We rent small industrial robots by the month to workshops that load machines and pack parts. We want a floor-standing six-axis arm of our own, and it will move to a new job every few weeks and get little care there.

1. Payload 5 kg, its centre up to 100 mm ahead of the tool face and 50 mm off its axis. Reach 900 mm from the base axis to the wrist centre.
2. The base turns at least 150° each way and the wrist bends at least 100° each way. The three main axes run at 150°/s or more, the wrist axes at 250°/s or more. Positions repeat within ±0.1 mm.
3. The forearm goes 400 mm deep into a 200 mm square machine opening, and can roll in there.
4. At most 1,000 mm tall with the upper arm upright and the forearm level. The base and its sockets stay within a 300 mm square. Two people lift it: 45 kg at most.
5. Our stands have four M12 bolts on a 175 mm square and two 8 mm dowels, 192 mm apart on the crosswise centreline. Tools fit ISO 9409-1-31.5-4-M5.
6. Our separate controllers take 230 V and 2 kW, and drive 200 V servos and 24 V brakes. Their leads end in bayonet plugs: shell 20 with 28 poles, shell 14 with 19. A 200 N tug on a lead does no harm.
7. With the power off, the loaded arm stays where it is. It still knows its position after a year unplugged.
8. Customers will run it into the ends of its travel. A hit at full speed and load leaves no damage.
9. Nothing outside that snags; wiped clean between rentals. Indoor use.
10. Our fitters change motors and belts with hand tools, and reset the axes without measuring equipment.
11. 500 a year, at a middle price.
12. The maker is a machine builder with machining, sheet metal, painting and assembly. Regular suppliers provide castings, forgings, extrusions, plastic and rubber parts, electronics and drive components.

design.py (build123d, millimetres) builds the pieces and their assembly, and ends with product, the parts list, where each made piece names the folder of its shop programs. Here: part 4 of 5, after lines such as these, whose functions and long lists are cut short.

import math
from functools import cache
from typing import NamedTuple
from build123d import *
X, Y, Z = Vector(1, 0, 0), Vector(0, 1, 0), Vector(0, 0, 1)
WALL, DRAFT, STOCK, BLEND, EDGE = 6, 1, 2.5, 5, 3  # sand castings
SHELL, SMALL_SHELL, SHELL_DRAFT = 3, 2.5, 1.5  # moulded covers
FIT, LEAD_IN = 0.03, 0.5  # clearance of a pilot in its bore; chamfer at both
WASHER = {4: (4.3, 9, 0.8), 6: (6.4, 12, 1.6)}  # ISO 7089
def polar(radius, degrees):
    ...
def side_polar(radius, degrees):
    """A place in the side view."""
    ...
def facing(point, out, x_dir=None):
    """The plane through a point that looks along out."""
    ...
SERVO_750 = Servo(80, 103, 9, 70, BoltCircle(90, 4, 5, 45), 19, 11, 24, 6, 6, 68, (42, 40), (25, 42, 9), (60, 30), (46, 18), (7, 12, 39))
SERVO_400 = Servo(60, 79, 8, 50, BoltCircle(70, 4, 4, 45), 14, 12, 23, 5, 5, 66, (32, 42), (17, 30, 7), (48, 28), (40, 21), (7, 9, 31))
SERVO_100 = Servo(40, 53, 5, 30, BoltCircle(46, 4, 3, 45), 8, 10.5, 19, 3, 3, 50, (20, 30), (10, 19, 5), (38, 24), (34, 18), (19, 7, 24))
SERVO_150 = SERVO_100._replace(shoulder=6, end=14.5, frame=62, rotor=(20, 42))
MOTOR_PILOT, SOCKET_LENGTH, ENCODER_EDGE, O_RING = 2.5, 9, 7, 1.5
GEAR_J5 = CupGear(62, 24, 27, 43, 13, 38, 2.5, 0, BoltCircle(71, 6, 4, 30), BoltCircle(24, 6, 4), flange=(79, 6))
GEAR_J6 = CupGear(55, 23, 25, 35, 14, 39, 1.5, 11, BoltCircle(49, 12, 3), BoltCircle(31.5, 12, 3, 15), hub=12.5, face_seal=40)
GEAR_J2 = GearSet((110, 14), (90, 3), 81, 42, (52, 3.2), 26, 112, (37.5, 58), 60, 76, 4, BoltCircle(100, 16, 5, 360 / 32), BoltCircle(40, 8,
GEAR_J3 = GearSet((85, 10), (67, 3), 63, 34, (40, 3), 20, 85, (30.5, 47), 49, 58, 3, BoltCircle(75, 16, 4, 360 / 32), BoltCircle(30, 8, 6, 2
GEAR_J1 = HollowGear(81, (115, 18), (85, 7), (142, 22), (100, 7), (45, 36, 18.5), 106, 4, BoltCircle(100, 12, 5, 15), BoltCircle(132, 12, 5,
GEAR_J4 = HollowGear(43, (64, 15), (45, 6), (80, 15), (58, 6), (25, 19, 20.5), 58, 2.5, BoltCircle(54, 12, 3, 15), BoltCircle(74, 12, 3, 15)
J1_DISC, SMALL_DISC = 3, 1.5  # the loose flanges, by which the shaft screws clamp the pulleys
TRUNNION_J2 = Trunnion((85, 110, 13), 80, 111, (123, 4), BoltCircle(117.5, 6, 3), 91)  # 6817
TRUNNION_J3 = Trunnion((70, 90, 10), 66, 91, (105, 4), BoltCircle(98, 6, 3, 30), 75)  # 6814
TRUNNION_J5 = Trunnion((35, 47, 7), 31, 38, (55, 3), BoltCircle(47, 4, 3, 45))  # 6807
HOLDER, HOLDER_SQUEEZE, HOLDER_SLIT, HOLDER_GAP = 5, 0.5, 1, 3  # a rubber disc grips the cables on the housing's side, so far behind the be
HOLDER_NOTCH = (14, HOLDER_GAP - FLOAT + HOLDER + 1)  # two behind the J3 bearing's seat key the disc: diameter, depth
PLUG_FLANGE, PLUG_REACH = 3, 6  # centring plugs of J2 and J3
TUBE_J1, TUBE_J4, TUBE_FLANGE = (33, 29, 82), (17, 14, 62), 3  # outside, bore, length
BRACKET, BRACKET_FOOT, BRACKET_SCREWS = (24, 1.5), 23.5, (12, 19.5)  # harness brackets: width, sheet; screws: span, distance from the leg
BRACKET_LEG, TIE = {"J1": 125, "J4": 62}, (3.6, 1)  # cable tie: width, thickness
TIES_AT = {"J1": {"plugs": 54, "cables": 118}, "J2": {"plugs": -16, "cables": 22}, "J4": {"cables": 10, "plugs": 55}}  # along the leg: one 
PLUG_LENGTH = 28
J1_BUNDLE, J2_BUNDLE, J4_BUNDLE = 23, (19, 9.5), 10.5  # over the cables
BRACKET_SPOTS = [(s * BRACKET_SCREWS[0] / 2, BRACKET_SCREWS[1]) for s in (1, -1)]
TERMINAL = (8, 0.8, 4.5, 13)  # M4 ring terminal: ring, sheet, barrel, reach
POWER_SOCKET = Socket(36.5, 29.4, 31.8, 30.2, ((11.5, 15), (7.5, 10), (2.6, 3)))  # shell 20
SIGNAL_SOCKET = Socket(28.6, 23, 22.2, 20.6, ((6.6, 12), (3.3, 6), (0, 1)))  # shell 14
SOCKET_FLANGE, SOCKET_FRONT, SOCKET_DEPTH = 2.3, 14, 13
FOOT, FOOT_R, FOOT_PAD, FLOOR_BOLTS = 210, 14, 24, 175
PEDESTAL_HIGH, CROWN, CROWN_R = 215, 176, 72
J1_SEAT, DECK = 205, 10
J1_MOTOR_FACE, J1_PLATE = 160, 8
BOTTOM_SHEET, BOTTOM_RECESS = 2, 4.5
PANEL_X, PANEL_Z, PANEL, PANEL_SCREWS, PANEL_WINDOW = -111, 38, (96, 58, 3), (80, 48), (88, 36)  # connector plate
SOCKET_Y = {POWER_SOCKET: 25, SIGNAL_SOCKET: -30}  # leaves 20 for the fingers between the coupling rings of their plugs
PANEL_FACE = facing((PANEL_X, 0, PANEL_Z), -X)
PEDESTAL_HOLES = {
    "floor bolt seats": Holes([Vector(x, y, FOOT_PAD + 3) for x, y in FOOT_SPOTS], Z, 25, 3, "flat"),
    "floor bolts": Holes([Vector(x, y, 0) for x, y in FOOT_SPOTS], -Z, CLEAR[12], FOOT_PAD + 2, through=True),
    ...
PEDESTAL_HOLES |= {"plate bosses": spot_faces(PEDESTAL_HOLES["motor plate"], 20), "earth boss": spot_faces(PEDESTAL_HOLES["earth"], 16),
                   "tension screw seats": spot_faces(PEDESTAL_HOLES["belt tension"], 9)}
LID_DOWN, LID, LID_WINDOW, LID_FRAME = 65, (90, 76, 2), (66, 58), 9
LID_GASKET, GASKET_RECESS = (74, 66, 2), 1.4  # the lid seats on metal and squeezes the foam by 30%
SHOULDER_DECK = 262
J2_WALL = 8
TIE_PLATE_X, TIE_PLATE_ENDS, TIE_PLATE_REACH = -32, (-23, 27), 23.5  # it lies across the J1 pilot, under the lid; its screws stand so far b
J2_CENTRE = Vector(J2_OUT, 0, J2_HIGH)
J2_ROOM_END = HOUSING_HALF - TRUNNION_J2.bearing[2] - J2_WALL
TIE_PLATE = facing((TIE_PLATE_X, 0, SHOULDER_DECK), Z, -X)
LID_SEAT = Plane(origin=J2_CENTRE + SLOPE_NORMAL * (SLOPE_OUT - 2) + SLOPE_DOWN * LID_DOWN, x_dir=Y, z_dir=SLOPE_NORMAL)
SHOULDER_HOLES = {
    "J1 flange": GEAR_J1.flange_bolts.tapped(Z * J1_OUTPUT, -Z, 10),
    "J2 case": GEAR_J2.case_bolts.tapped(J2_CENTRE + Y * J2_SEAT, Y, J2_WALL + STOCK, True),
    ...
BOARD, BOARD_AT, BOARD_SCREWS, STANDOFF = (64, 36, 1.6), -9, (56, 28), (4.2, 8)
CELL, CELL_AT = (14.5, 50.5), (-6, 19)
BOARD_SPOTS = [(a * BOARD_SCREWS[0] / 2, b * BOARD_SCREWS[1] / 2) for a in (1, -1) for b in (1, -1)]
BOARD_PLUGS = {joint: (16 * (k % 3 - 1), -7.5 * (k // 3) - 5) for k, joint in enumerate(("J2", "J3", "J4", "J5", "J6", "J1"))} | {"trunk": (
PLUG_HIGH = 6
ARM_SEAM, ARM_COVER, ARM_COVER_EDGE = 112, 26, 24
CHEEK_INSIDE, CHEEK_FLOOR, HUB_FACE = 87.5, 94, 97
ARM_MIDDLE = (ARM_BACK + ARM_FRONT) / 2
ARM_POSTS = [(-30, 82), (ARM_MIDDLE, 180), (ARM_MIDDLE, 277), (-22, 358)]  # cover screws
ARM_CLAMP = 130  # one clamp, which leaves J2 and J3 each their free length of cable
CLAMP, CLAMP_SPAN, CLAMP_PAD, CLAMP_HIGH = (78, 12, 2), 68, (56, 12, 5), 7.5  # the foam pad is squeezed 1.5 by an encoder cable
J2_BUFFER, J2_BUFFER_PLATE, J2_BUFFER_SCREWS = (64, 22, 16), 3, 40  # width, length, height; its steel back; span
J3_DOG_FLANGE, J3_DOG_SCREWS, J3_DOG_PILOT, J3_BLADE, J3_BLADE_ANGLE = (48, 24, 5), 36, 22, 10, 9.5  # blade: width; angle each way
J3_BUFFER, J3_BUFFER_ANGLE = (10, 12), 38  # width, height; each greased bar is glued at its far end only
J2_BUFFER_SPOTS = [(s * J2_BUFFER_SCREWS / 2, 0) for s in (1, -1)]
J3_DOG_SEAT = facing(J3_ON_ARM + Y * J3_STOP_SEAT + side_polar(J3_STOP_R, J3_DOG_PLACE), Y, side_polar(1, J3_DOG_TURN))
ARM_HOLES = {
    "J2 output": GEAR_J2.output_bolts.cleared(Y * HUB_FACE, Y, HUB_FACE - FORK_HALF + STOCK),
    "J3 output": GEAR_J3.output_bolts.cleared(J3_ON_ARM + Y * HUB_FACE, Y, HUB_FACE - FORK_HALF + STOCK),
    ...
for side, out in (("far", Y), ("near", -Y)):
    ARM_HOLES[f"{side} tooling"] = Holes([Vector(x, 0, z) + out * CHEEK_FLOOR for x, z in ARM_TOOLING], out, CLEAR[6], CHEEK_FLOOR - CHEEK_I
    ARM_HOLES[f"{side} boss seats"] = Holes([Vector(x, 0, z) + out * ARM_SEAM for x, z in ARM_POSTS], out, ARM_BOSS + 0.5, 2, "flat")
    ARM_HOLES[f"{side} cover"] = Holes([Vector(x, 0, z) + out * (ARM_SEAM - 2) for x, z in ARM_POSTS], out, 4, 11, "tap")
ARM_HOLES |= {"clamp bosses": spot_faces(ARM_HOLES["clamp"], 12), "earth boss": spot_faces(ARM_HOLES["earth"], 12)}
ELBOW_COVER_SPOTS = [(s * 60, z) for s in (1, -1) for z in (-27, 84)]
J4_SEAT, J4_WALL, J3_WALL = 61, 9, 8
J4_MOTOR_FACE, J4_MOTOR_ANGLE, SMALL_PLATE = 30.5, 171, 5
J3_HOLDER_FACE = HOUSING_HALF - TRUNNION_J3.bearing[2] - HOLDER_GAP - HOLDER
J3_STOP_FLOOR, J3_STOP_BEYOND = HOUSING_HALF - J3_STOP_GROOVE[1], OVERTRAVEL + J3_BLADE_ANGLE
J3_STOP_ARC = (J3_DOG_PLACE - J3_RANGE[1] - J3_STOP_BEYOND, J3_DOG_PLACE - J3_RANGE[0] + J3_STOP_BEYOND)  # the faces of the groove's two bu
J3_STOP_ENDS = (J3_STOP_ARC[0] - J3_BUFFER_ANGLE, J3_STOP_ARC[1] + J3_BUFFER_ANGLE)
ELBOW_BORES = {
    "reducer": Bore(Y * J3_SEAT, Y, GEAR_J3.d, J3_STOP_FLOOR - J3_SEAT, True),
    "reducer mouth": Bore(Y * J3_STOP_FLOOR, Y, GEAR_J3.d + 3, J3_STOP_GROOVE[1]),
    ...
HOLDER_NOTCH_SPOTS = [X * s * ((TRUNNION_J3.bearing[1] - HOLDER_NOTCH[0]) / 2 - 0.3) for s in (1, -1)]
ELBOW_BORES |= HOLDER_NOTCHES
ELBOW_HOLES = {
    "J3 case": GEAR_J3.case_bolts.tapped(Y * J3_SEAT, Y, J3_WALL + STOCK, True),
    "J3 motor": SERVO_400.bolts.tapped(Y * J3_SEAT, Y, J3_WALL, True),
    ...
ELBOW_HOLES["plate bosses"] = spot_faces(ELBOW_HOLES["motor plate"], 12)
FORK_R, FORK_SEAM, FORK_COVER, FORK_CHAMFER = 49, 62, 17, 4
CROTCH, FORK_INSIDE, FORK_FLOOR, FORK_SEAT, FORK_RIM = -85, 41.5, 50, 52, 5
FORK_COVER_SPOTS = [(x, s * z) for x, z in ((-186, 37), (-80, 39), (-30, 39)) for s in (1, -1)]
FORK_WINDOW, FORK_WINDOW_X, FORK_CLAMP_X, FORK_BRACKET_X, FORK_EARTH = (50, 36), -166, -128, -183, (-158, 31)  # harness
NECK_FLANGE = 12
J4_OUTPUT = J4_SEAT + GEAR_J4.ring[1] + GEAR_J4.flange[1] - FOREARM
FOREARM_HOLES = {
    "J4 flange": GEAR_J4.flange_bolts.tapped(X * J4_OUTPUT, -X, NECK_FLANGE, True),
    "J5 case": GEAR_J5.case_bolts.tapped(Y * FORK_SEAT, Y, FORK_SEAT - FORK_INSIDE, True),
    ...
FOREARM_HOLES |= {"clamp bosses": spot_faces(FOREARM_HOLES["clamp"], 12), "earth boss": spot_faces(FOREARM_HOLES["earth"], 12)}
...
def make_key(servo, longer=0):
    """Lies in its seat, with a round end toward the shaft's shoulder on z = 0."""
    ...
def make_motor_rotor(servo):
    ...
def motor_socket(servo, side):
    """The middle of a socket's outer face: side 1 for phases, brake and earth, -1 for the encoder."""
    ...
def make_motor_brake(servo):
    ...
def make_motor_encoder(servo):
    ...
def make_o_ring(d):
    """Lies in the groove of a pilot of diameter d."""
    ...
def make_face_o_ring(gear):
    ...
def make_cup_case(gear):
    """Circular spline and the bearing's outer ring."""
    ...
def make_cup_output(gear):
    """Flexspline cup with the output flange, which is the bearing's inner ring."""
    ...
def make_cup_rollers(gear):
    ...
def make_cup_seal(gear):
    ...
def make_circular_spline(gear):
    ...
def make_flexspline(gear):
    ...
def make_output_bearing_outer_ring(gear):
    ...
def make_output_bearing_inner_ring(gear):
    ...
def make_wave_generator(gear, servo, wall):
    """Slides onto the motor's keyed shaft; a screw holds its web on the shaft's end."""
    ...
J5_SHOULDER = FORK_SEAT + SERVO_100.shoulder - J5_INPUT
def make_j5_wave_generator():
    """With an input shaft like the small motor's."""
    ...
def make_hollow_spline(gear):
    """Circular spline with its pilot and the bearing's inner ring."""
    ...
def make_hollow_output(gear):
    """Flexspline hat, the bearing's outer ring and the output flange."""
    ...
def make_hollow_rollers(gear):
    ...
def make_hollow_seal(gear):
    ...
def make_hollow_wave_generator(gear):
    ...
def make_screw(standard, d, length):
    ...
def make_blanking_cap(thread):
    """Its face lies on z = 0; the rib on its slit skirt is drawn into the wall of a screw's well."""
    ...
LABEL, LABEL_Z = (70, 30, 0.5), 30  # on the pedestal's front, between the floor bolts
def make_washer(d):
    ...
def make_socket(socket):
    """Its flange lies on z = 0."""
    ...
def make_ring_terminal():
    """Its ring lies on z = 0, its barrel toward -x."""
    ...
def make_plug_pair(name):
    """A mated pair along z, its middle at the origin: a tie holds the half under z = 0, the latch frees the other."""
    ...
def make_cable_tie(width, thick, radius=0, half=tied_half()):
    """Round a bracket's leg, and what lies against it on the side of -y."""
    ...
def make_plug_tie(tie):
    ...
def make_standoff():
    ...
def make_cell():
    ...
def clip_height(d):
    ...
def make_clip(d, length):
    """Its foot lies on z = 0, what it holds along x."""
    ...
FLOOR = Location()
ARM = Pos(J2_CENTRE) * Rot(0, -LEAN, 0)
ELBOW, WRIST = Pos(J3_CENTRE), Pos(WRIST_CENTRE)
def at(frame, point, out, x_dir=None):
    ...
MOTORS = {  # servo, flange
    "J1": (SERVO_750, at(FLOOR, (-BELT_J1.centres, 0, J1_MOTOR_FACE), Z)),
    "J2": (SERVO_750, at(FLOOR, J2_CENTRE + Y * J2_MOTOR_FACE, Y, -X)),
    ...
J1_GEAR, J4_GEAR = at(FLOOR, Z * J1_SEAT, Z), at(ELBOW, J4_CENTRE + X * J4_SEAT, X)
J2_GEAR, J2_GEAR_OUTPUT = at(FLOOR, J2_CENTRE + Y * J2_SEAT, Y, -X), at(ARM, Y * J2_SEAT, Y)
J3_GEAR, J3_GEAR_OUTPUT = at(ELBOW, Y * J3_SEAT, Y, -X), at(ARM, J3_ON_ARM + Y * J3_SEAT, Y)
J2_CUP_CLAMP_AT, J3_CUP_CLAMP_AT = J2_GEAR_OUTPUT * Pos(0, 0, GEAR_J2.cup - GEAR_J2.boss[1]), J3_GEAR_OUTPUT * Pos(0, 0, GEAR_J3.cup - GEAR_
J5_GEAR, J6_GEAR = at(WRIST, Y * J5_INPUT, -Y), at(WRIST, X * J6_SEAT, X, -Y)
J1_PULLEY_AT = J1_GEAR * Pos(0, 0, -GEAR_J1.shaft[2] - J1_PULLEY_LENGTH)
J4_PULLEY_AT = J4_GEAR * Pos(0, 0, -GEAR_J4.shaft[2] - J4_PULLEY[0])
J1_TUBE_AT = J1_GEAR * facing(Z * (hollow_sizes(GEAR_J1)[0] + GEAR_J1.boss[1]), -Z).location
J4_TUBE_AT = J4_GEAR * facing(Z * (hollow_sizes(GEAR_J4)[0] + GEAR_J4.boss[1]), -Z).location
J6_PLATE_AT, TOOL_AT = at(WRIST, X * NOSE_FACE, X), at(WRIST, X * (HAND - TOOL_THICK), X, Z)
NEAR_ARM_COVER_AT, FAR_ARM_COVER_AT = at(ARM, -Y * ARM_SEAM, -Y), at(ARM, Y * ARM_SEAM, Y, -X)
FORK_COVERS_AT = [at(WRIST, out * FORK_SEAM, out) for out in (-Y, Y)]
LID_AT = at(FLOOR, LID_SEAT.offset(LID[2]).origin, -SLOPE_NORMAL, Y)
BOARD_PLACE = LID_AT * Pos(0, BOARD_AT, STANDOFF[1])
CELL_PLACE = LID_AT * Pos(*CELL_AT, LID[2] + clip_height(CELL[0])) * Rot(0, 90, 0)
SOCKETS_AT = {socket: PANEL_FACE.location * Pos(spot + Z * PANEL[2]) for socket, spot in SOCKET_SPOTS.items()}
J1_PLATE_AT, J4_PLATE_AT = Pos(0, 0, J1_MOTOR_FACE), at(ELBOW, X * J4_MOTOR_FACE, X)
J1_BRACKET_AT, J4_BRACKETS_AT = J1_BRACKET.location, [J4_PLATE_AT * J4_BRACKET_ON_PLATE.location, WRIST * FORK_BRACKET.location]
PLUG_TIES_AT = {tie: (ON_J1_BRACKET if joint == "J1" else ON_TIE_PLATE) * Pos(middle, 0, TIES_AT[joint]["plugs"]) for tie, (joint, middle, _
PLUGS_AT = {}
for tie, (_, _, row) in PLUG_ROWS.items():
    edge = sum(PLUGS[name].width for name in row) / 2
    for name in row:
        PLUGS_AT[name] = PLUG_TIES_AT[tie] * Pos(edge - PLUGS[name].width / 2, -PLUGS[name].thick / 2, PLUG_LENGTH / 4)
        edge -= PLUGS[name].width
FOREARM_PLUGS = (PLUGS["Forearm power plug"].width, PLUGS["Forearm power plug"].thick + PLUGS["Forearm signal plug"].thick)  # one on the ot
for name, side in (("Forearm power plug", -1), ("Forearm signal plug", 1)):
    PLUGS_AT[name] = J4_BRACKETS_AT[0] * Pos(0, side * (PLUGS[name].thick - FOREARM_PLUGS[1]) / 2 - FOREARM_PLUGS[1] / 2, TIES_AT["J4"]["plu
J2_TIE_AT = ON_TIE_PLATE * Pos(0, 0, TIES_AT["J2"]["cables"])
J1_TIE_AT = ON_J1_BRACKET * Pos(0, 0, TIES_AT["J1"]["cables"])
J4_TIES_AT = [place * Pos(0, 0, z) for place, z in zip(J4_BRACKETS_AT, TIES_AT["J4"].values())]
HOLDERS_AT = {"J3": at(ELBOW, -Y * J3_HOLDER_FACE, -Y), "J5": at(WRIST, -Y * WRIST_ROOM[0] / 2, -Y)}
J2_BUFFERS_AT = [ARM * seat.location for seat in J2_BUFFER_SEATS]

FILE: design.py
J3_BUFFERS_AT = [at(ELBOW, Y * (J3_STOP_FLOOR + J3_BUFFER[1]), -Y) * Rot(0, 0, start) for start in (J3_STOP_ENDS[0], J3_STOP_ARC[1])]
J3_DOG_AT = at(ARM, J3_DOG_SEAT.origin, -Y, J3_DOG_SEAT.x_dir)
ELBOW_PLUGS_AT = [ELBOW * Pos(0, y, 0) for y, _ in ELBOW_COVER_SPOTS[::2]]
PAD_PLUGS_AT = [at(FLOOR, spot, holes.out) for holes in (SHOULDER_HOLES["far pad"], SHOULDER_HOLES["near pad"]) for spot in holes.spots]
FOOT_LEAN = (FOOT - CROWN) / 2 / (PEDESTAL_HIGH + 2 * STOCK)  # the pedestal's front leans back so much per mm of height
LABEL_AT = at(FLOOR, (FOOT / 2 - FOOT_LEAN * (LABEL_Z + STOCK), 0, LABEL_Z), Vector(1, 0, FOOT_LEAN).normalized())
CLAMPS_AT = [at(ARM, (ARM_MIDDLE, -CHEEK_FLOOR - CLAMP_HIGH, ARM_CLAMP), -Y), at(WRIST, (FORK_CLAMP_X, -FORK_FLOOR - CLAMP_HIGH, 0), -Y, Z)]


def terminals(frame, spot, out, *barrels):
    """The ring terminals under an earth screw: of the lead that comes, and of the one that goes on."""
    return [at(frame, spot + out * k * TERMINAL[1], out, -way) for k, way in enumerate(barrels)]


TERMINALS_AT = {
    "base": terminals(FLOOR, PEDESTAL_HOLES["earth"].spots[0], -Z, -X),
    "shoulder": terminals(FLOOR, SHOULDER_HOLES["earth"].spots[0] - Y * J2_WALL, -Y, X, -X),
    "upper arm": terminals(ARM, ARM_HOLES["earth"].spots[0], -Y, side_polar(1, 50), side_polar(1, 95)),
    "elbow": terminals(ELBOW, ELBOW_HOLES["earth"].spots[0] - Y * J3_WALL, -Y, -Z, Z),
    "forearm": terminals(WRIST, FOREARM_HOLES["earth"].spots[0], -Y, side_polar(1, 240)),
}
EARTH_SCREWS = dict(zip(TERMINALS_AT, ("Earth screw", "Shoulder earth screw", "Arm earth screw", "Elbow earth screw", "Forearm earth screw")))


def on_shaft(joint, z=0):
    servo, flange = MOTORS[joint]
    return flange * Pos(0, 0, servo.shoulder + z)


SMALL_PULLEYS_AT = [on_shaft("J4"), on_shaft("J5"), J5_GEAR * facing(-Z * J5_SHOULDER, -Z).location]


def belt_place(joint, belt, toward):
    middle = on_shaft(joint, belt.rim[1] + belt.face / 2)
    return Plane(origin=middle.position, x_dir=toward, z_dir=middle.z_axis.direction).location


class Screws(NamedTuple):
    standard: str
    d: int
    length: int
    body: str
    places: list
    finish: str = ""


def heads(frame, holes, lift=0, out=None):
    """The places of the screw heads over some holes."""
    out = out or holes.out
    return [at(frame, spot + out * lift, out) for spot in holes.spots]


def heads_round(frame, bolts, z, way):
    return [at(frame, spot, Z * way) for spot in bolts.spots(Z * z, Z)]


def motor_screws(joint, body, length):
    servo, flange = MOTORS[joint]
    return Screws("ISO4762", servo.bolts.thread, length, body, heads_round(flange, servo.bolts, -servo.flange, -1))


def cover_heads(frame, spots, top, thread):
    return [frame * Pos(x, y, top - screw_well(thread)[1]) for x, y in spots]


CAP, BUTTON, WHITE = "ISO4762", "ISO7380", "white paint"
SCREWS = {
    "J1 spline screw": Screws(CAP, 5, 20, "base", heads_round(J1_GEAR, GEAR_J1.ring_bolts, -DECK, -1)),
    "J1 flange screw": Screws(CAP, 5, 30, "shoulder", heads_round(J1_GEAR, GEAR_J1.flange_bolts, GEAR_J1.ring[1], -1)),
    "J1 tube screw with thread lock": Screws(CAP, 3, 8, "shoulder", heads(J1_TUBE_AT, TURNED_HOLES["J1 cable tube"]["screws"])),
    "J1 pulley screw with thread lock": Screws(CAP, 3, 20, "J1 input", heads(J1_PULLEY_AT, TURNED_HOLES["J1 reducer pulley"]["screws"])),
    "J1 motor screw with thread lock": motor_screws("J1", "base", 16),
    "J1 shaft screw with thread lock": Screws(BUTTON, 6, 12, "J1 motor", [on_shaft("J1", J1_PULLEY_LENGTH + J1_DISC)]),
    "J1 plate screw": Screws(CAP, 6, 20, "base", heads(FLOOR, PEDESTAL_HOLES["motor plate"], J1_PLATE + WASHER[6][2])),
    "J1 belt tension screw": Screws(CAP, 4, 16, "base", heads(FLOOR, PEDESTAL_HOLES["belt tension"])),
    **{name: Screws(CAP, 4, 6 + 2 * len(TERMINALS_AT[link]), link, [TERMINALS_AT[link][-1] * Pos(0, 0, TERMINAL[1] + WASHER[4][2])]) for link, name in EARTH_SCREWS.items()},
    "J1 bracket screw": Screws(CAP, 3, 5, "base", [J1_BRACKET_AT * Pos(x, y, BRACKET[1]) for x, y in BRACKET_SPOTS]),
    "Bottom screw": Screws(BUTTON, 3, 8, "base", heads(FLOOR, PEDESTAL_HOLES["bottom plate"], BOTTOM_SHEET)),
    "Panel screw": Screws(BUTTON, 4, 10, "base", heads(FLOOR, PEDESTAL_HOLES["panel"], PANEL[2])),
    "Socket screw": Screws(BUTTON, 3, 6, "base", heads(PANEL_FACE.location, PANEL_TAPS, SOCKET_FLANGE)),
    "J2 motor screw with thread lock": motor_screws("J2", "shoulder", 16),
    "J2 case screw with thread lock": Screws(CAP, 5, 60, "shoulder", heads_round(J2_GEAR, GEAR_J2.case_bolts, GEAR_J2.screw_seat, 1)),
    "J2 flexspline screw with thread lock": Screws(CAP, 8, 16, "upper arm", heads(J2_CUP_CLAMP_AT, TURNED_HOLES["J2 flexspline clamp"]["screws"])),
    "J2 shaft screw with thread lock": Screws(CAP, 6, 12, "J2 input", [J2_GEAR * Pos(0, 0, GEAR_J2.hub)]),
    "J2 output screw": Screws(CAP, 10, 25, "upper arm", heads(ARM, ARM_HOLES["J2 output"], PLUG_FLANGE)),
    "J2 trunnion screw": Screws(CAP, 3, 12, "upper arm", heads(ARM, ARM_HOLES["J2 trunnion"], TRUNNION_J2.flange[1])),
    "Tie plate screw": Screws(CAP, 3, 8, "shoulder", heads(FLOOR, SHOULDER_HOLES["tie plate"], BRACKET[1])),
    "Lid screw": Screws(BUTTON, 3, 6, "shoulder", heads(FLOOR, SHOULDER_HOLES["lid"], LID[2])),
    "Board screw": Screws(BUTTON, 3, 8, "shoulder", [BOARD_PLACE * Pos(x, y, BOARD[2]) for x, y in BOARD_SPOTS]),
    "J3 motor screw with thread lock": motor_screws("J3", "elbow", 14),
    "J3 case screw with thread lock": Screws(CAP, 4, 50, "elbow", heads_round(J3_GEAR, GEAR_J3.case_bolts, GEAR_J3.screw_seat, 1)),
    "J3 flexspline screw with thread lock": Screws(CAP, 6, 16, "upper arm", heads(J3_CUP_CLAMP_AT, TURNED_HOLES["J3 flexspline clamp"]["screws"])),
    "J3 shaft screw with thread lock": Screws(CAP, 5, 12, "J3 input", [J3_GEAR * Pos(0, 0, GEAR_J3.hub)]),
    "J3 output screw": Screws(CAP, 8, 25, "upper arm", heads(ARM, ARM_HOLES["J3 output"], PLUG_FLANGE)),
    "J3 trunnion screw": Screws(CAP, 3, 12, "upper arm", heads(ARM, ARM_HOLES["J3 trunnion"], TRUNNION_J3.flange[1])),
    "J2 buffer screw with thread lock": Screws(BUTTON, 4, 10, "upper arm", [place * Pos(x, y, J2_BUFFER_PLATE) for place in J2_BUFFERS_AT for x, y in J2_BUFFER_SPOTS]),
    "J3 dog screw with thread lock": Screws(CAP, 6, 16, "upper arm", heads(ARM, ARM_HOLES["J3 dog"], J3_DOG_FLANGE[2])),
    "Arm clamp screw": Screws(BUTTON, 4, 8, "upper arm", heads(ARM, ARM_HOLES["clamp"], CLAMP[2])),
    "Arm cover screw": Screws(BUTTON, 4, 30, "upper arm", [*cover_heads(NEAR_ARM_COVER_AT, ARM_POSTS, ARM_COVER, 4), *cover_heads(FAR_ARM_COVER_AT, [(-x, z) for x, z in ARM_POSTS], ARM_COVER, 4)]),
    "J4 spline screw": Screws(CAP, 3, 16, "elbow", heads_round(J4_GEAR, GEAR_J4.ring_bolts, -J4_WALL, -1)),
    "J4 flange screw": Screws(CAP, 3, 25, "forearm", heads_round(J4_GEAR, GEAR_J4.flange_bolts, GEAR_J4.ring[1], -1)),
    "J4 tube screw with thread lock": Screws(CAP, 3, 8, "forearm", heads(J4_TUBE_AT, TURNED_HOLES["J4 cable tube"]["screws"])),
    "J4 set screw with thread lock": Screws("ISO4026", 3, 5, "J4 input", [place for holes in TURNED_HOLES["J4 reducer pulley"].values() for place in heads(J4_PULLEY_AT, holes, -FIT / 2)]),
    "J4 motor screw with thread lock": motor_screws("J4", "elbow", 10),
    "J4 shaft screw with thread lock": Screws(BUTTON, 3, 8, "J4 motor", [SMALL_PULLEYS_AT[0] * Pos(0, 0, SMALL_PULLEY_LENGTH + SMALL_DISC)]),
    "J4 plate screw": Screws(CAP, 4, 16, "elbow", heads(ELBOW, ELBOW_HOLES["motor plate"], SMALL_PLATE + WASHER[4][2])),
    "J4 bracket screw": Screws(CAP, 3, 6, "elbow", [J4_BRACKETS_AT[0] * Pos(x, y, BRACKET[1]) for x, y in BRACKET_SPOTS]),
    "Elbow cover screw": Screws(BUTTON, 3, 8, "elbow", heads(ELBOW, ELBOW_HOLES["cover"], SHELL), WHITE),
    "J5 case screw with thread lock": Screws(CAP, 4, 16, "forearm", heads(WRIST, FOREARM_HOLES["J5 case"], GEAR_J5.flange[1])),
    "J5 output screw": Screws(CAP, 4, 16, "wrist", heads(WRIST, WRIST_HOLES["J5 output"], WRIST_WALL, -Y)),
    "J5 motor screw with thread lock": motor_screws("J5", "forearm", 10),
    "J5 shaft screw with thread lock": Screws(BUTTON, 3, 8, "J5 motor", [SMALL_PULLEYS_AT[1] * Pos(0, 0, SMALL_PULLEY_LENGTH + SMALL_DISC)]),
    "J5 input screw with thread lock": Screws(BUTTON, 3, 8, "J5 input", [SMALL_PULLEYS_AT[2] * Pos(0, 0, SMALL_PULLEY_LENGTH + SMALL_DISC)]),
    "J5 plate screw": Screws(CAP, 4, 16, "forearm", heads(WRIST, FOREARM_HOLES["motor plate"], SMALL_PLATE + WASHER[4][2])),
    "Stub screw": Screws(CAP, 3, 12, "forearm", heads(WRIST, FOREARM_HOLES["stub"], TRUNNION_J5.flange[1])),
    "Fork clamp screw": Screws(BUTTON, 4, 8, "forearm", heads(WRIST, FOREARM_HOLES["clamp"], CLAMP[2])),
    "Fork bracket screw": Screws(CAP, 3, 8, "forearm", heads(WRIST, FOREARM_HOLES["bracket"], BRACKET[1])),
    "Forearm cover screw": Screws(BUTTON, 3, 16, "forearm", [place for cover in FORK_COVERS_AT for place in cover_heads(cover, FORK_COVER_SPOTS, FORK_COVER, 3)]),
    "J6 motor screw with thread lock": motor_screws("J6", "wrist", 12),
    "J6 case screw with thread lock": Screws(CAP, 3, 30, "wrist", heads_round(J6_GEAR, GEAR_J6.case_bolts, GEAR_J6.case, 1), "blackened steel"),
    "J6 shaft screw with thread lock": Screws(CAP, 3, 8, "J6 input", [J6_GEAR * Pos(0, 0, GEAR_J6.hub)]),
    "J6 plate screw with thread lock": Screws(CAP, 4, 12, "wrist", heads(J6_PLATE_AT, J6_PLATE_HOLES["counterbores"], -J6_PLATE_HOLES["counterbores"].depth), "blackened steel"),
    "Tool flange screw": Screws(CAP, 3, 16, "flange", heads(TOOL_AT, TURNED_HOLES["Tool flange"]["counterbores"], -TURNED_HOLES["Tool flange"]["counterbores"].depth), "blackened steel"),
}


def screws(name):
    standard, d, length, _, places, _ = SCREWS[name]
    return [place * make_screw(standard, d, length) for place in places]


def washers(*names):
    washer = make_washer(SCREWS[names[0]].d)
    return [place * Pos(0, 0, -WASHER[SCREWS[names[0]].d][2]) * washer for name in names for place in SCREWS[name].places]


def blanking_caps(name):
    cap = make_blanking_cap(SCREWS[name].d)
    return [place * Pos(0, 0, screw_well(SCREWS[name].d)[1]) * cap for place in SCREWS[name].places]


def motor_parts(servo, make):
    part = make(servo)
    return [flange * part for kind, flange in MOTORS.values() if kind is servo]


def motor_keys(servo):
    return copies([on_shaft(joint) for joint, (kind, _) in MOTORS.items() if kind is servo], make_key(servo))


def motor_bearings(servo):
    bearing = make_motor_bearing(servo)
    return [flange * Pos(0, 0, z) * bearing for kind, flange in MOTORS.values() if kind is servo for z in (-1 - servo.bearing[2], 1 - servo.frame)]


def copies(places, piece):
    return [place * piece for place in places]


# ================================================================ harness
POWER, SMALL_POWER, SIGNAL, TRUNK, EARTH, CELL_LEAD = 5.5, 4.5, 4, 6, 3, 1.2  # diameters
BEND = 3.2  # least radius, in diameters
FRAMES = {"base": FLOOR, "shoulder": FLOOR, "upper arm": ARM, "elbow": ELBOW, "forearm": WRIST, "wrist": WRIST}
SOCKET_RING, TUBE_RING, J2_RING, J3_RING, J4_SQUARE = 6.6, 8.5, 34.3, 28.4, 3  # where the cables lie in sockets, tubes and trunnions
SOCKET_ORDER = ("earth", "J1 power", "J6 power", "shoulder earth", "J2 power", "J3 power", "J4 power")
TUBE_ORDER = ("J4 power", "J5 power", "J6 power", "J1 encoder", "trunk", "J2 power", "J3 power")
J4_LANES = {"J5 power": (1, 1), "J5 encoder": (1, -1), "J6 power": (-1, 1), "J6 encoder": (-1, -1), "forearm earth": (0, 0)}
PINS = {  # where a cable enters its parting plug
    "Base power plug": {"shoulder earth": (-13, -2), "J2 power": (-2, 3), "J3 power": (-15, 2)},
    "Base wrist plug": {"J4 power": (-3, 4), "J5 power": (-6, -2), "J6 power": (6, -2)},
    "Base signal plug": {"trunk": (0, 0)},
    "Shoulder power plug": {"J3 power": (-1.5, 3.5)},
    "Shoulder wrist plug": {"J4 power": (6, 4), "J5 power": (1, 4), "J6 power": (-4, 4)},
    "Forearm power plug": {"J5 power": (5, 1), "forearm earth": (0, -1), "J6 power": (-5, 1)},
    "Forearm signal plug": {"J5 encoder": (4, 1), "J6 encoder": (-4, 1)},
}
TIE_LANES = {"J3 power": (6.75, -2.75), "J4 power": (1.75, -2.25), "J5 power": (-2.75, -2.25), "J6 power": (-7.25, -2.25),
             "arm earth": (-8, -7), "J3 encoder": (7.5, -7.5), "J4 encoder": (3.5, -7), "J5 encoder": (-0.5, -7), "J6 encoder": (-4.5, -7)}
J2_LANES = {"arm earth": 214, "J3 encoder": 227, "J4 encoder": 239, "J5 encoder": 251, "J6 encoder": 263, "J3 power": 277, "J4 power": 291, "J5 power": 304, "J6 power": 317}
J3_LANES = {"J6 power": 121, "J5 power": 137, "J4 power": 153, "J3 power": 170, "J3 encoder": 190, "J4 encoder": 206, "J5 encoder": 222, "J6 encoder": 238, "elbow earth": 256}
CLAMP_LANES = {"elbow earth": -61, "J3 encoder": -57.5, "J4 encoder": -53.5, "J5 encoder": -49.5, "J6 encoder": -45.5, "arm earth": -38, "J3 power": -22, "J4 power": -17, "J5 power": -12.5, "J6 power": -8}
GROMMET_AT, GROMMET_LENGTH, GROMMET_SQUEEZE = 238, 12, 0.4
HUB_LOOP, WRIST_LOOP, ON_FLOOR, CLAMP_RUN = 122, 72.5, 2.8, 18  # how far out the loops stand; height over a tray's floor; straight beside a clamp
# Under J1 and beyond J4 the cables lie in a coil between two grips, which keeps their twist under 360 degrees a metre
J1_COIL, J1_RISE = (30, 1.75, 112), [(0, 8, 125), (0, 0, 148)]  # radius, turns, height of its end; on into the tube
J4_COIL = [(-284, -16, 15), (-263, -32, 1), (-256, -23, -26), (-250, 25, -24), (-244, 27, 22), (-239, -11, 33), (-233, -35, -2), (-227, -8, -33), (-214, 30, -19), (-186, 27, -3)]
J5_LOOP = {"J6 power": (32, 34.2), "J6 encoder": (27.5, 29.6)}  # round the stub, like a clock spring: how far forward and up
CORNERS = {  # where a cable turns between its fixed ways, in each link's frame; the loops let the lid be lifted 75 with all its leads plugged in,
    # and give each cable a free length of 330 at J2 and 380 at J3, which keeps its twist under 360 degrees a metre
    "base": {
        "earth": [(-16, 18, 69)], "J1 power": [(-52, 38, 67)],
    },
    "shoulder, feed": {
        "J6 power": [(1, 16, 281), (2, 37, 289)], "J5 encoder": [(11, -10, 297), (0, 26, 301), (-29, 1, 287)], "arm earth": [(10, 7, 284)],
        "J3 encoder": [(-24, 9, 293), (-39, 45, 297), (-64, 17, 308)], "J5 power": [(-1, 39, 269)], "J4 power": [(0, 43, 280)],
        "J6 encoder": [(-21, 48, 276), (-3, 34, 300), (-14, 11, 300)], "J3 power": [(24, 19, 279), (-12, 49, 270)], "J4 encoder": [(4, 20, 279), (4, -12, 304), (-40, 7, 294)],
    },
    "shoulder": {
        "J3 power": [(-32, -57, 268), (28, -48, 302)], "J5 power": [(7, -54, 265)], "J4 encoder": [(-22, -57, 332), (1, -53, 336)], "cell minus": [(-22, 22, 336)],
        "J4 power": [(-23, -53, 297), (34, -54, 317)], "J2 encoder": [(-16, 20, 300), (-19, 17, 330)], "J6 encoder": [(41, -48, 262), (28, -53, 296)],
        "trunk": [(32, 37, 294), (-22, 61, 273)], "J1 encoder": [(-15, -2, 311), (16, -3, 305), (14, 34, 283)], "J5 encoder": [(-25, -37, 292), (-37, -45, 331)],
        "arm earth": [(-21, -32, 288), (-41, -28, 332)], "J6 power": [(20, -39, 262)], "J3 encoder": [(-40, -32, 316), (-33, -47, 334)], "J2 power": [(-23, -39, 339)],
        "cell plus": [(-32, 22, 326)], "shoulder earth": [(11, 1, 279), (60, 13, 281)],
    },
    "upper arm, low": {
        "J3 power": [(-24, -115, 102)], "J6 power": [(8, -113, 106)], "J3 encoder": [(-59, -127, 106)], "arm earth": [(-68, -122, 18)], "J4 power": [(-17, -97, 108)],
        "J5 encoder": [(-21, -123, 104)], "J5 power": [(7, -98, 102)], "J4 encoder": [(-56, -113, 1)], "J6 encoder": [(-17, -125, 12), (-12, -119, 108)],
    },
    "upper arm, high": {
        "J3 power": [(-45, -129, 165), (-42, -131, 362)], "arm earth": [(-47, -116, 144)], "J4 encoder": [(-39, -112, 202), (28, -122, 384)],
        "J5 power": [(-66, -124, 323), (-26, -132, 441)], "J3 encoder": [(-66, -131, 155), (-68, -117, 358)], "J6 power": [(6, -113, 155), (1, -131, 364)],
        "J5 encoder": [(-54, -121, 153), (23, -123, 383)], "elbow earth": [(-76, -123, 144), (-56, -110, 416)], "J4 power": [(-17, -124, 157), (-11, -130, 394)],
        "J6 encoder": [(-45, -98, 293), (34, -105, 393)],
    },
    "elbow": {
        "J4 power": [(-37, -44, 12)], "J6 power": [(-46, -22, 32)], "elbow earth": [(-19, -16, -38)], "J4 encoder": [(-38, -49, -3)], "J5 encoder": [(-36, -34, -9)],
        "J6 encoder": [(-46, -27, -10)], "J5 power": [(-55, -12, 30)],
    },
}


def on(body, *points, frame=None):
    return [(body, ((frame or FRAMES[body]) * Pos(point)).position) for point in points]


def free(name, place):
    return on(place.split(",")[0], *CORNERS[place].get(name, ()))


def plug(joint, side, face, run=0):
    """A lead's way into its socket on a motor; face is the way that the plug looks, in the motor's frame."""
    servo, flange = MOTORS[joint]
    half = Vector(0, servo.socket[1], SOCKET_LENGTH) / 2
    end = motor_socket(servo, side) + (face * abs(face.dot(half)) - X * 3 if not face.X else Vector())
    return on(SCREWS[f"{joint} motor screw with thread lock"].body, *[end + face * run] * bool(run), end, frame=flange)


def from_board(name, d, shift=0):
    x, y = BOARD_PLUGS[name]
    return on("shoulder", (x + shift, y, BOARD[2]), (x + shift, y, BOARD[2] + PLUG_HIGH + 2 * d), frame=BOARD_PLACE)


def jog(start, end, along=X):
    """From one lane to another beside it."""
    run = along * (end[1] - start[1]).dot(along) / 4
    return [start, (start[0], start[1] + run), (end[0], end[1] - run), end]


def from_socket(name):
    spot = polar(SOCKET_RING, 360 / 7 * SOCKET_ORDER.index(name)) if name in SOCKET_ORDER else (0, 0)
    return on("base", Vector(PANEL_X - PANEL[2] + SOCKET_DEPTH, SOCKET_Y[SIGNAL_SOCKET if name == "trunk" else POWER_SOCKET], PANEL_Z) + (0, *spot))


def at_plug(link, name, end):
    """A cable's end in a parting plug; end is -1 on the side of the supply."""
    pair = next(pair for pair, pins in PINS.items() if pair.startswith(link) and name in pins)
    return on({"Base": "base", "Shoulder": "shoulder", "Forearm": "elbow"}[link], (*PINS[pair][name], end * PLUG_LENGTH / 2), frame=PLUGS_AT[pair])


def bundle(body, spine, first, last, lanes, steps):
    """Cables side by side along a spine, as points with their ways; the lanes' x lies along first at its start and along last at its end."""
    ways, across = [spine % (k / steps) for k in range(steps + 1)], [first]
    for before, way in zip(ways, ways[1:]):
        across.append(across[-1] - (before + way) * across[-1].dot(way) / (1 + before.dot(way)))
    twist = math.atan2(across[-1].cross(last).dot(ways[-1]), across[-1].dot(last))
    runs = {name: [] for name in lanes}
    for k, (way, side) in enumerate(zip(ways, across)):
        side = side.rotate(Axis((0, 0, 0), way), math.degrees(twist) * k / steps)
        for name, (x, y) in lanes.items():
            aside = side * x + way.cross(side) * y
            runs[name].append((body, spine @ (k / steps) + aside, (way + way.cross(aside) * (twist / spine.length if 0 < k < steps else 0)).normalized()))
    return runs


def tube_lane(name):
    return polar(TUBE_RING, 360 / 7 * TUBE_ORDER.index(name)) if name in TUBE_ORDER else (0, 0)

def j1_spine():
    start, (radius, turns, top) = (J1_TIE_AT * Pos(0, -J1_BUNDLE / 2)).position, J1_COIL
    steps = round(8 * turns)
    coil = [Vector(radius, start.Y + radius, start.Z + 2 + (top - start.Z - 2) * k / steps) + polar(radius, 45 * k - 90) for k in range(steps + 1)]
    return Edge.make_spline([start, *coil, *map(Vector, J1_RISE)], tangents=[X, Z], scale=False)


def j4_spine():
    points = [place.position for place in (WRIST * Pos(J4_OUTPUT + NECK_FLANGE), *(WRIST * Pos(point) for point in J4_COIL), J4_BRACKETS_AT[1] * Pos(0, -J4_BUNDLE / 2, BRACKET_LEG["J4"]))]
    return Edge.make_spline(points, tangents=[X, -Y], scale=False)


J1_RUNS = bundle("base", j1_spine(), Y, X, {name: tube_lane(name) for name in (*TUBE_ORDER, "shoulder earth")}, 28)
J4_RUNS = bundle("forearm", j4_spine(), Y, X, {name: (J4_SQUARE * y, J4_SQUARE * z) for name, (y, z) in J4_LANES.items()}, 32)


def up_j1(name):
    """From the tie on the base's bracket, round the coil, and up through the tube and its grommet."""
    return J1_RUNS[name] + on("shoulder", (*tube_lane(name), SHOULDER_DECK + 10))


def base_feed(name):
    return jog(*from_socket(name), *at_plug("Base", name, -1))


def from_base(name):
    return jog(*at_plug("Base", name, 1), J1_RUNS[name][0])[:-1] + up_j1(name)


def j1_encoder():
    """From its plug on the motor down to the tie, and up with the others."""
    end, tied = plug("J1", -1, -Z)[0], J1_RUNS["J1 encoder"][0][1]
    return [end, *on("base", (end[1].X, tied.Y, tied.Z))] + up_j1("J1 encoder")


def to_shoulder_plug(name):
    """From the J1 tube round to the far end of the plugs; the outer leads swing wider."""
    (body, end), = at_plug("Shoulder", name, -1)
    return free(name, "shoulder, feed") + [(body, end + Y * (20 + (TIE_PLATE_X - end.X) / 2)), (body, end)]


def through_j2(name):
    """Through the tie in the shoulder, past the motor and out through the trunnion's liner."""
    before, tied, after = on("shoulder", *[(*TIE_LANES[name], z) for z in (-9, -TIE[0] / 2, 18)], frame=J2_TIE_AT)
    feed = jog(*at_plug("Shoulder", name, 1), tied, Y)[:-1] if "power" in name else free(name, "shoulder, feed") + [before]
    lane = J2_CENTRE + side_polar(J2_RING, J2_LANES[name])
    return feed + [after] + free(name, "shoulder") + on("shoulder", lane - Y * (J2_ROOM_END - 3)) + on("upper arm", lane - Y * HUB_LOOP, frame=FLOOR)


def under_clamp(name):
    clamped = [(CLAMP_LANES[name], -CHEEK_FLOOR - ON_FLOOR, ARM_CLAMP + s * CLAMP_RUN) for s in (-1, 1)]
    return free(name, "upper arm, low") + on("upper arm", *clamped) + free(name, "upper arm, high")


def through_j3(name):
    """In through the trunnion's liner and the holder in the elbow; the J3 motor's leads run straight on into their sockets."""
    lane = side_polar(J3_RING, J3_LANES[name])
    beyond = [] if name.startswith("J3") else on("elbow", lane - Y * (J3_HOLDER_FACE - 14)) + free(name, "elbow")
    return on("upper arm", lane - Y * HUB_LOOP, frame=ELBOW) + beyond


def up_the_arm(name):
    return through_j2(name) + under_clamp(name) + through_j3(name)


def to_j4_plug(name):
    (body, end), = at_plug("Forearm", name, -1)
    return [(body, end - X * 16), (body, end)]


def through_j4(name):
    """From the plug to the tie beside it, through the tube, and round the coil to the tie in the forearm."""
    _, lane, _ = J4_RUNS[name][0]
    tied = Vector(J4_TIES_AT[0].position.X - TIE[0], lane.Y, lane.Z)
    return jog(*at_plug("Forearm", name, 1), ("elbow", tied)) + J4_RUNS[name]


def past_tie(name, y, spread=0):
    """Straight on through the tie in the forearm."""
    tied = J4_RUNS[name][-1][1]
    return [("forearm", Vector(tied.X, y, tied.Z + spread * J4_LANES[name][1]))]


def to_j5_motor(name, side):
    end = plug("J5", side, X)
    return through_j4(name) + past_tie(name, end[0][1].Y) + end


def wrist_lane(side):
    return (WRIST.inverse() * MOTORS["J6"][1] * Pos(motor_socket(SERVO_100, side))).position


def to_j6_motor(name, side):
    """Out through the window, under the fork's clamp, round the loop, and in through the stub's liner and the holder in the wrist."""
    end, (forward, up), floor = wrist_lane(side), J5_LOOP[name], -FORK_FLOOR - ON_FLOOR
    loop = [(FORK_CLAMP_X + CLAMP_RUN, floor, -end.Z), (-45, -WRIST_LOOP, up - 15), (-8, -WRIST_LOOP, up), (forward, -WRIST_LOOP, up), (forward, -WRIST_LOOP, end.Z), (end.X, -WRIST_LOOP, end.Z)]
    return through_j4(name) + past_tie(name, floor, 1) + on("forearm", *loop) + plug("J6", side, X)


def cell_lead(way):
    name, end = "cell plus" if way > 0 else "cell minus", Vector(CELL_AT[0] + CELL[1] / 2, CELL_AT[1] - 3, LID[2] + clip_height(CELL[0]) + 2 * way)
    return on("shoulder", end, end + X * 5, frame=LID_AT) + free(name, "shoulder") + from_board("cell", 2, way)[::-1]


def to_terminal(link):
    _, _, barrel, reach = TERMINAL
    return on(link, *[(-x, 0, barrel / 2) for x in (reach + 10, reach)], frame=TERMINALS_AT[link][0])


def from_terminal(link):
    _, _, barrel, reach = TERMINAL
    return on(link, *[(-x, 0, barrel / 2) for x in (reach, reach + 10)], frame=TERMINALS_AT[link][1])


def from_power_socket(name):
    (body, start), = from_socket(name)
    return [(body, start), (body, start + X * 8)] + free(name, "base")


ROUTES = {
    "earth": (EARTH, from_power_socket("earth") + to_terminal("base")),
    "shoulder earth": (EARTH, from_base("shoulder earth") + free("shoulder earth", "shoulder") + to_terminal("shoulder")),
    "arm earth": (EARTH, from_terminal("shoulder") + through_j2("arm earth") + under_clamp("arm earth") + to_terminal("upper arm")),
    "elbow earth": (EARTH, from_terminal("upper arm") + under_clamp("elbow earth") + through_j3("elbow earth") + to_terminal("elbow")),
    "forearm earth": (EARTH, from_terminal("elbow") + free("forearm earth", "elbow") + to_j4_plug("forearm earth")),
    "forearm earth, forearm": (EARTH, through_j4("forearm earth") + past_tie("forearm earth", to_terminal("forearm")[0][1].Y) + to_terminal("forearm")),
    "J1 power": (POWER, from_power_socket("J1 power") + plug("J1", 1, Y, 19)),
    "J2 power": (POWER, from_base("J2 power") + free("J2 power", "shoulder") + plug("J2", 1, X, 17)),
    "J3 power": (POWER, up_the_arm("J3 power") + plug("J3", 1, -Z)),
    "J4 power": (SMALL_POWER, up_the_arm("J4 power") + plug("J4", 1, X, 14)),
    "J5 power": (SMALL_POWER, up_the_arm("J5 power") + to_j4_plug("J5 power")),
    "J5 power, forearm": (SMALL_POWER, to_j5_motor("J5 power", 1)),
    "J6 power": (SMALL_POWER, up_the_arm("J6 power") + to_j4_plug("J6 power")),
    "J6 power, forearm": (SMALL_POWER, to_j6_motor("J6 power", 1)),
    "trunk": (TRUNK, from_base("trunk") + free("trunk", "shoulder") + from_board("trunk", TRUNK)[::-1]),
    "J1 encoder": (SIGNAL, j1_encoder() + free("J1 encoder", "shoulder") + from_board("J1", SIGNAL)[::-1]),
    "J2 encoder": (SIGNAL, from_board("J2", SIGNAL) + free("J2 encoder", "shoulder") + plug("J2", -1, X, 13)),
    "J3 encoder": (SIGNAL, from_board("J3", SIGNAL) + up_the_arm("J3 encoder") + plug("J3", -1, -Z)),
    "J4 encoder": (SIGNAL, from_board("J4", SIGNAL) + up_the_arm("J4 encoder") + plug("J4", -1, X, 14)),
    "J5 encoder": (SIGNAL, from_board("J5", SIGNAL) + up_the_arm("J5 encoder") + to_j4_plug("J5 encoder")),
    "J5 encoder, forearm": (SIGNAL, to_j5_motor("J5 encoder", -1)),
    "J6 encoder": (SIGNAL, from_board("J6", SIGNAL) + up_the_arm("J6 encoder") + to_j4_plug("J6 encoder")),
    "J6 encoder, forearm": (SIGNAL, to_j6_motor("J6 encoder", -1)),
    "cell plus": (CELL_LEAD, cell_lead(1)),
    "cell minus": (CELL_LEAD, cell_lead(-1)),
}
ROUTES |= {f"{name}, base": (ROUTES[name][0], base_feed(name)) for pair, pins in PINS.items() if pair.startswith("Base") for name in pins}
ROUTES |= {f"{name}, J1": (ROUTES[name][0], from_base(name) + to_shoulder_plug(name)) for pair, pins in PINS.items() if pair.startswith("Shoulder") for name in pins}
JACKETS = {POWER: "orange", SMALL_POWER: "orange", SIGNAL: "green", TRUNK: "green", EARTH: "yellow", CELL_LEAD: "red"}


def make_grommet():
    """Holds the cables in the top of the J1 tube, so that they twist below it and not at their plugs."""
    with BuildPart() as part:
        ring(0, TUBE_J1[1] + 2 * GROMMET_SQUEEZE, 0, GROMMET_LENGTH)
        for name in J1_RUNS:
            rod(Vector(*tube_lane(name)), Z, ROUTES[name][0], GROMMET_LENGTH, Mode.SUBTRACT)
    return part.part


def cable_holder(seat, core, lanes, lugs=()):
    """A rubber disc that is squeezed between its seat and the motor, and so closes on the cables; they go in through slits. Lugs key it in the notches."""
    with BuildPart() as part:
        with BuildSketch():
            Circle(seat / 2 + HOLDER_SQUEEZE)
            if lugs:
                with Locations(*lugs):
                    Circle(HOLDER_NOTCH[0] / 2 + HOLDER_SQUEEZE)
            if core:
                Circle(core / 2 - HOLDER_SQUEEZE, mode=Mode.SUBTRACT)
            for name, (x, y) in lanes.items():
                with Locations(Pos(x, y) * Rot(0, 0, math.degrees(math.atan2(y, x)) + 180 * bool(core))):
                    Circle(ROUTES[name][0] / 2, mode=Mode.SUBTRACT)
                    Rectangle(seat / 2, HOLDER_SLIT, align=(Align.MIN, Align.CENTER), mode=Mode.SUBTRACT)
        extrude(amount=HOLDER)
    return part.part


def make_j3_cable_holder():
    return cable_holder(ELBOW_BORES["motor way"].d, SERVO_400.encoder[0], {name: polar(J3_RING, angle) for name, angle in J3_LANES.items()}, HOLDER_NOTCH_SPOTS)


def make_wrist_cable_holder():
    return cable_holder(WRIST_HOLES["screw seat"].d, 0, {name: (wrist_lane(side).X, wrist_lane(side).Z) for name, side in zip(J5_LOOP, (1, -1))})


def cable(d, corners):
    """Straight runs from corner to corner, each corner rounded."""
    ways = [(b[1] - a[1]).normalized() for a, b in zip(corners, corners[1:])]
    through = [(*corners[0], ways[0])]
    for (body, corner, *way), before, after in zip(corners[1:], ways, ways[1:]):
        half, radius = math.radians(before.get_angle(after)) / 2, BEND * d
        reach = max(radius * math.tan(half), 1)
        steps, middle = math.ceil(half / 0.35), []
        for turn in (2 * half * k / steps for k in range(1, steps)):
            inward = (after - before * after.dot(before)).normalized()
            middle.append((body, corner + before * (radius * math.sin(turn) - reach) + inward * radius * (1 - math.cos(turn)), before * math.cos(turn) + inward * math.sin(turn)))
        through += [(body, corner, *way)] if way else [(body, corner - before * reach, before), *middle, (body, corner + after * reach, after)]
    through.append((*corners[-1], ways[-1]))
    return {"d": d, "finish": f"{JACKETS[d]} rubber", "through": [[body, [round(v, 2) for v in point], [round(v, 4) for v in way]] for body, point, way in through]}


if __name__ == "__main__":
    assembly = Compound(children=[
        FLOOR * make_pedestal(),  # Pedestal-1
        FLOOR * make_shoulder(),  # Shoulder-1
        ARM * make_upper_arm(),  # Upper arm-1
        ELBOW * make_elbow_housing(),  # Elbow housing-1
        WRIST * make_forearm(),  # Forearm-1
        WRIST * make_wrist_body(),  # Wrist body-1
        J6_PLATE_AT * make_j6_plate(),  # J6 plate-1
        TOOL_AT * make_tool_flange(),  # Tool flange-1
        TOOL_AT * Pos(0, 0, -TOOL_PILOT / 2) * make_o_ring(GEAR_J6.bore),  # Tool flange O-ring-1
        NEAR_ARM_COVER_AT * make_near_arm_cover(),  # Near arm cover-1
        FAR_ARM_COVER_AT * make_far_arm_cover(),  # Far arm cover-1
        ELBOW * make_elbow_cover(),  # Elbow cover-1
        *copies(FORK_COVERS_AT, make_forearm_cover()),  # Forearm cover
        Pos(0, 0, BOTTOM_RECESS - BOTTOM_SHEET) * make_bottom_plate(),  # Bottom plate-1
        PANEL_FACE.location * make_connector_plate(),  # Connector plate-1
        SOCKETS_AT[POWER_SOCKET] * make_socket(POWER_SOCKET),  # Power socket-1
        SOCKETS_AT[SIGNAL_SOCKET] * make_socket(SIGNAL_SOCKET),  # Signal socket-1
        *copies([place for places in TERMINALS_AT.values() for place in places], make_ring_terminal()),  # Earth terminal
        J1_BRACKET_AT * make_j1_harness_bracket(),  # J1 harness bracket-1
        PLUGS_AT["Base power plug"] * make_plug_pair("Base power plug"),  # Base power plug-1
        PLUGS_AT["Base signal plug"] * make_plug_pair("Base signal plug"),  # Base signal plug-1
        PLUGS_AT["Base wrist plug"] * make_plug_pair("Base wrist plug"),  # Base wrist plug-1
        PLUG_TIES_AT["J1 plug tie"] * make_plug_tie("J1 plug tie"),  # J1 plug tie-1
        PLUG_TIES_AT["J1 signal tie"] * make_plug_tie("J1 signal tie"),  # J1 signal tie-1
        J1_TIE_AT * make_cable_tie(J1_BUNDLE, J1_BUNDLE, J1_BUNDLE / 2 - 0.5),  # J1 cable tie-1
        TIE_PLATE.location * make_j2_tie_plate(),  # J2 tie plate-1
        PLUGS_AT["Shoulder power plug"] * make_plug_pair("Shoulder power plug"),  # Shoulder power plug-1
        PLUGS_AT["Shoulder wrist plug"] * make_plug_pair("Shoulder wrist plug"),  # Shoulder wrist plug-1
        PLUG_TIES_AT["J2 plug tie"] * make_plug_tie("J2 plug tie"),  # J2 plug tie-1
        J2_TIE_AT * make_cable_tie(*J2_BUNDLE, SIGNAL / 2),  # J2 cable tie-1
        *copies(J4_BRACKETS_AT, make_j4_harness_bracket()),  # J4 harness bracket
        PLUGS_AT["Forearm power plug"] * make_plug_pair("Forearm power plug"),  # Forearm power plug-1
        PLUGS_AT["Forearm signal plug"] * make_plug_pair("Forearm signal plug"),  # Forearm signal plug-1
        J4_BRACKETS_AT[0] * Pos(0, 0, TIES_AT["J4"]["plugs"]) * make_cable_tie(*FOREARM_PLUGS),  # J4 plug tie-1
        *copies(J4_TIES_AT, make_cable_tie(J4_BUNDLE - 1.5, J4_BUNDLE, SMALL_POWER / 2)),  # J4 cable tie
        Pos(0, 0, GROMMET_AT) * make_grommet(),  # J1 grommet-1
        HOLDERS_AT["J3"] * make_j3_cable_holder(),  # J3 cable holder-1
        HOLDERS_AT["J5"] * make_wrist_cable_holder(),  # Wrist cable holder-1
        LID_AT * make_shoulder_lid(),  # Shoulder lid-1
        LID_SEAT.offset(-GASKET_RECESS).location * make_lid_gasket(),  # Lid gasket-1
        *copies([LID_AT * Pos(x, y) for x, y in STANDOFF_SPOTS], make_standoff()),  # Standoff
        BOARD_PLACE * make_battery_board(),  # Battery board-1
        LID_AT * Pos(*CELL_AT, LID[2]) * make_clip(CELL[0], CELL[1] / 2),  # Cell clip-1
        CELL_PLACE * make_cell(),  # Backup cell-1
        *motor_parts(SERVO_750, make_motor_frame),  # Motor 750 W frame
        *motor_parts(SERVO_750, make_motor_stator),  # Motor 750 W stator
        *motor_parts(SERVO_750, make_motor_rotor),  # Motor 750 W rotor
        *motor_parts(SERVO_750, make_motor_brake),  # Motor 750 W brake
        *motor_parts(SERVO_750, make_motor_encoder),  # Motor 750 W encoder
        *motor_bearings(SERVO_750),  # Motor 750 W bearing
        *motor_keys(SERVO_750),  # Motor 750 W key
        *motor_parts(SERVO_400, make_motor_frame),  # Motor 400 W frame
        *motor_parts(SERVO_400, make_motor_stator),  # Motor 400 W stator
        *motor_parts(SERVO_400, make_motor_rotor),  # Motor 400 W rotor
        *motor_parts(SERVO_400, make_motor_brake),  # Motor 400 W brake
        *motor_parts(SERVO_400, make_motor_encoder),  # Motor 400 W encoder
        *motor_bearings(SERVO_400),  # Motor 400 W bearing
        *motor_keys(SERVO_400),  # Motor 400 W key
        *motor_parts(SERVO_150, make_motor_frame),  # Motor 150 W frame
        *motor_parts(SERVO_150, make_motor_stator),  # Motor 150 W stator
        *motor_parts(SERVO_150, make_motor_rotor),  # Motor 150 W rotor
        *motor_parts(SERVO_150, make_motor_brake),  # Motor 150 W brake
        *motor_parts(SERVO_150, make_motor_encoder),  # Motor 150 W encoder
        *motor_bearings(SERVO_150),  # Motor 150 W bearing
        *motor_keys(SERVO_150),  # Motor 150 W key
        *motor_parts(SERVO_100, make_motor_frame),  # Motor 100 W frame
        *motor_parts(SERVO_100, make_motor_stator),  # Motor 100 W stator
        *motor_parts(SERVO_100, make_motor_rotor),  # Motor 100 W rotor
        *motor_parts(SERVO_100, make_motor_brake),  # Motor 100 W brake
        *motor_parts(SERVO_100, make_motor_encoder),  # Motor 100 W encoder
        *motor_bearings(SERVO_100),  # Motor 100 W bearing
        *motor_keys(SERVO_100),  # Motor 100 W key
        J1_GEAR * make_hollow_spline(GEAR_J1),  # J1 circular spline-1
        J1_GEAR * make_hollow_output(GEAR_J1),  # J1 flexspline-1
        J1_GEAR * make_hollow_wave_generator(GEAR_J1),  # J1 wave generator-1
        J1_GEAR * make_hollow_rollers(GEAR_J1),  # J1 crossed roller bearing-1
        J1_GEAR * make_hollow_seal(GEAR_J1),  # J1 lip seal-1
        J1_GEAR * Pos(0, 0, -GEAR_J1.pilot[1] / 2) * make_o_ring(GEAR_J1.pilot[0]),  # J1 O-ring-1
        J2_GEAR * make_circular_spline(GEAR_J2),  # J2 circular spline-1
        J2_GEAR_OUTPUT * make_flexspline(GEAR_J2),  # J2 flexspline-1
        J2_GEAR * make_wave_generator(GEAR_J2, SERVO_750, J2_WALL),  # J2 wave generator-1
        J2_CUP_CLAMP_AT * make_j2_flexspline_clamp(),  # J2 flexspline clamp-1
        J2_GEAR * Pos(0, 0, GEAR_J2.ring[1]) * make_j2_gear_spacer(),  # J2 gear spacer-1
        J2_GEAR * Pos(0, 0, GEAR_J2.outer[0] - 0.7 * O_RING) * make_o_ring(GEAR_J2.d),  # J2 O-ring-1
        J2_GEAR * make_output_bearing_outer_ring(GEAR_J2),  # J2 output bearing outer ring-1
        J2_GEAR_OUTPUT * make_output_bearing_inner_ring(GEAR_J2),  # J2 output bearing inner ring-1
        J2_GEAR * make_cup_rollers(GEAR_J2),  # J2 crossed roller bearing-1
        J2_GEAR * make_cup_seal(GEAR_J2),  # J2 lip seal-1
        J3_GEAR * make_circular_spline(GEAR_J3),  # J3 circular spline-1
        J3_GEAR_OUTPUT * make_flexspline(GEAR_J3),  # J3 flexspline-1
        J3_GEAR * make_wave_generator(GEAR_J3, SERVO_400, J3_WALL),  # J3 wave generator-1
        J3_CUP_CLAMP_AT * make_j3_flexspline_clamp(),  # J3 flexspline clamp-1
        J3_GEAR * Pos(0, 0, GEAR_J3.ring[1]) * make_j3_gear_spacer(),  # J3 gear spacer-1
        J3_GEAR * Pos(0, 0, GEAR_J3.outer[0] - 0.7 * O_RING) * make_o_ring(GEAR_J3.d),  # J3 O-ring-1
        J3_GEAR * make_output_bearing_outer_ring(GEAR_J3),  # J3 output bearing outer ring-1
        J3_GEAR_OUTPUT * make_output_bearing_inner_ring(GEAR_J3),  # J3 output bearing inner ring-1
        J3_GEAR * make_cup_rollers(GEAR_J3),  # J3 crossed roller bearing-1
        J3_GEAR * make_cup_seal(GEAR_J3),  # J3 lip seal-1
        J4_GEAR * make_hollow_spline(GEAR_J4),  # J4 circular spline-1
        J4_GEAR * make_hollow_output(GEAR_J4),  # J4 flexspline-1
        J4_GEAR * make_hollow_wave_generator(GEAR_J4),  # J4 wave generator-1
        J4_GEAR * make_hollow_rollers(GEAR_J4),  # J4 crossed roller bearing-1
        J4_GEAR * make_hollow_seal(GEAR_J4),  # J4 lip seal-1
        J4_GEAR * Pos(0, 0, -GEAR_J4.pilot[1] / 2) * make_o_ring(GEAR_J4.pilot[0]),  # J4 O-ring-1
        J5_GEAR * make_cup_case(GEAR_J5),  # J5 circular spline-1
        J5_GEAR * make_cup_output(GEAR_J5),  # J5 flexspline-1
        J5_GEAR * make_j5_wave_generator(),  # J5 wave generator-1
        SMALL_PULLEYS_AT[2] * make_key(SERVO_100),  # J5 key-1
        J5_GEAR * make_cup_rollers(GEAR_J5),  # J5 crossed roller bearing-1
        J5_GEAR * make_cup_seal(GEAR_J5),  # J5 lip seal-1
        J6_GEAR * make_cup_case(GEAR_J6),  # J6 circular spline-1
        J6_GEAR * make_cup_output(GEAR_J6),  # J6 flexspline-1
        J6_GEAR * make_wave_generator(GEAR_J6, SERVO_100, J6_SEAT - J6_MOTOR_FACE),  # J6 wave generator-1
        J6_GEAR * make_cup_rollers(GEAR_J6),  # J6 crossed roller bearing-1
        J6_GEAR * make_cup_seal(GEAR_J6),  # J6 lip seal-1
        J6_GEAR * make_face_o_ring(GEAR_J6),  # J6 O-ring-1
        J1_PLATE_AT * make_j1_motor_plate(),  # J1 motor plate-1
        J4_PLATE_AT * make_j4_motor_plate(),  # J4 motor plate-1
        MOTORS["J5"][1] * make_j5_motor_plate(),  # J5 motor plate-1
        on_shaft("J1") * make_j1_motor_pulley(),  # J1 motor pulley-1
        on_shaft("J1", J1_PULLEY_LENGTH) * make_j1_pulley_flange(),  # J1 pulley flange-1
        J1_PULLEY_AT * make_j1_reducer_pulley(),  # J1 reducer pulley-1
        J4_PULLEY_AT * make_j4_reducer_pulley(),  # J4 reducer pulley-1
        SMALL_PULLEYS_AT[0] * make_j4_motor_pulley(),  # J4 motor pulley-1
        *copies(SMALL_PULLEYS_AT[1:], make_small_pulley()),  # Small pulley
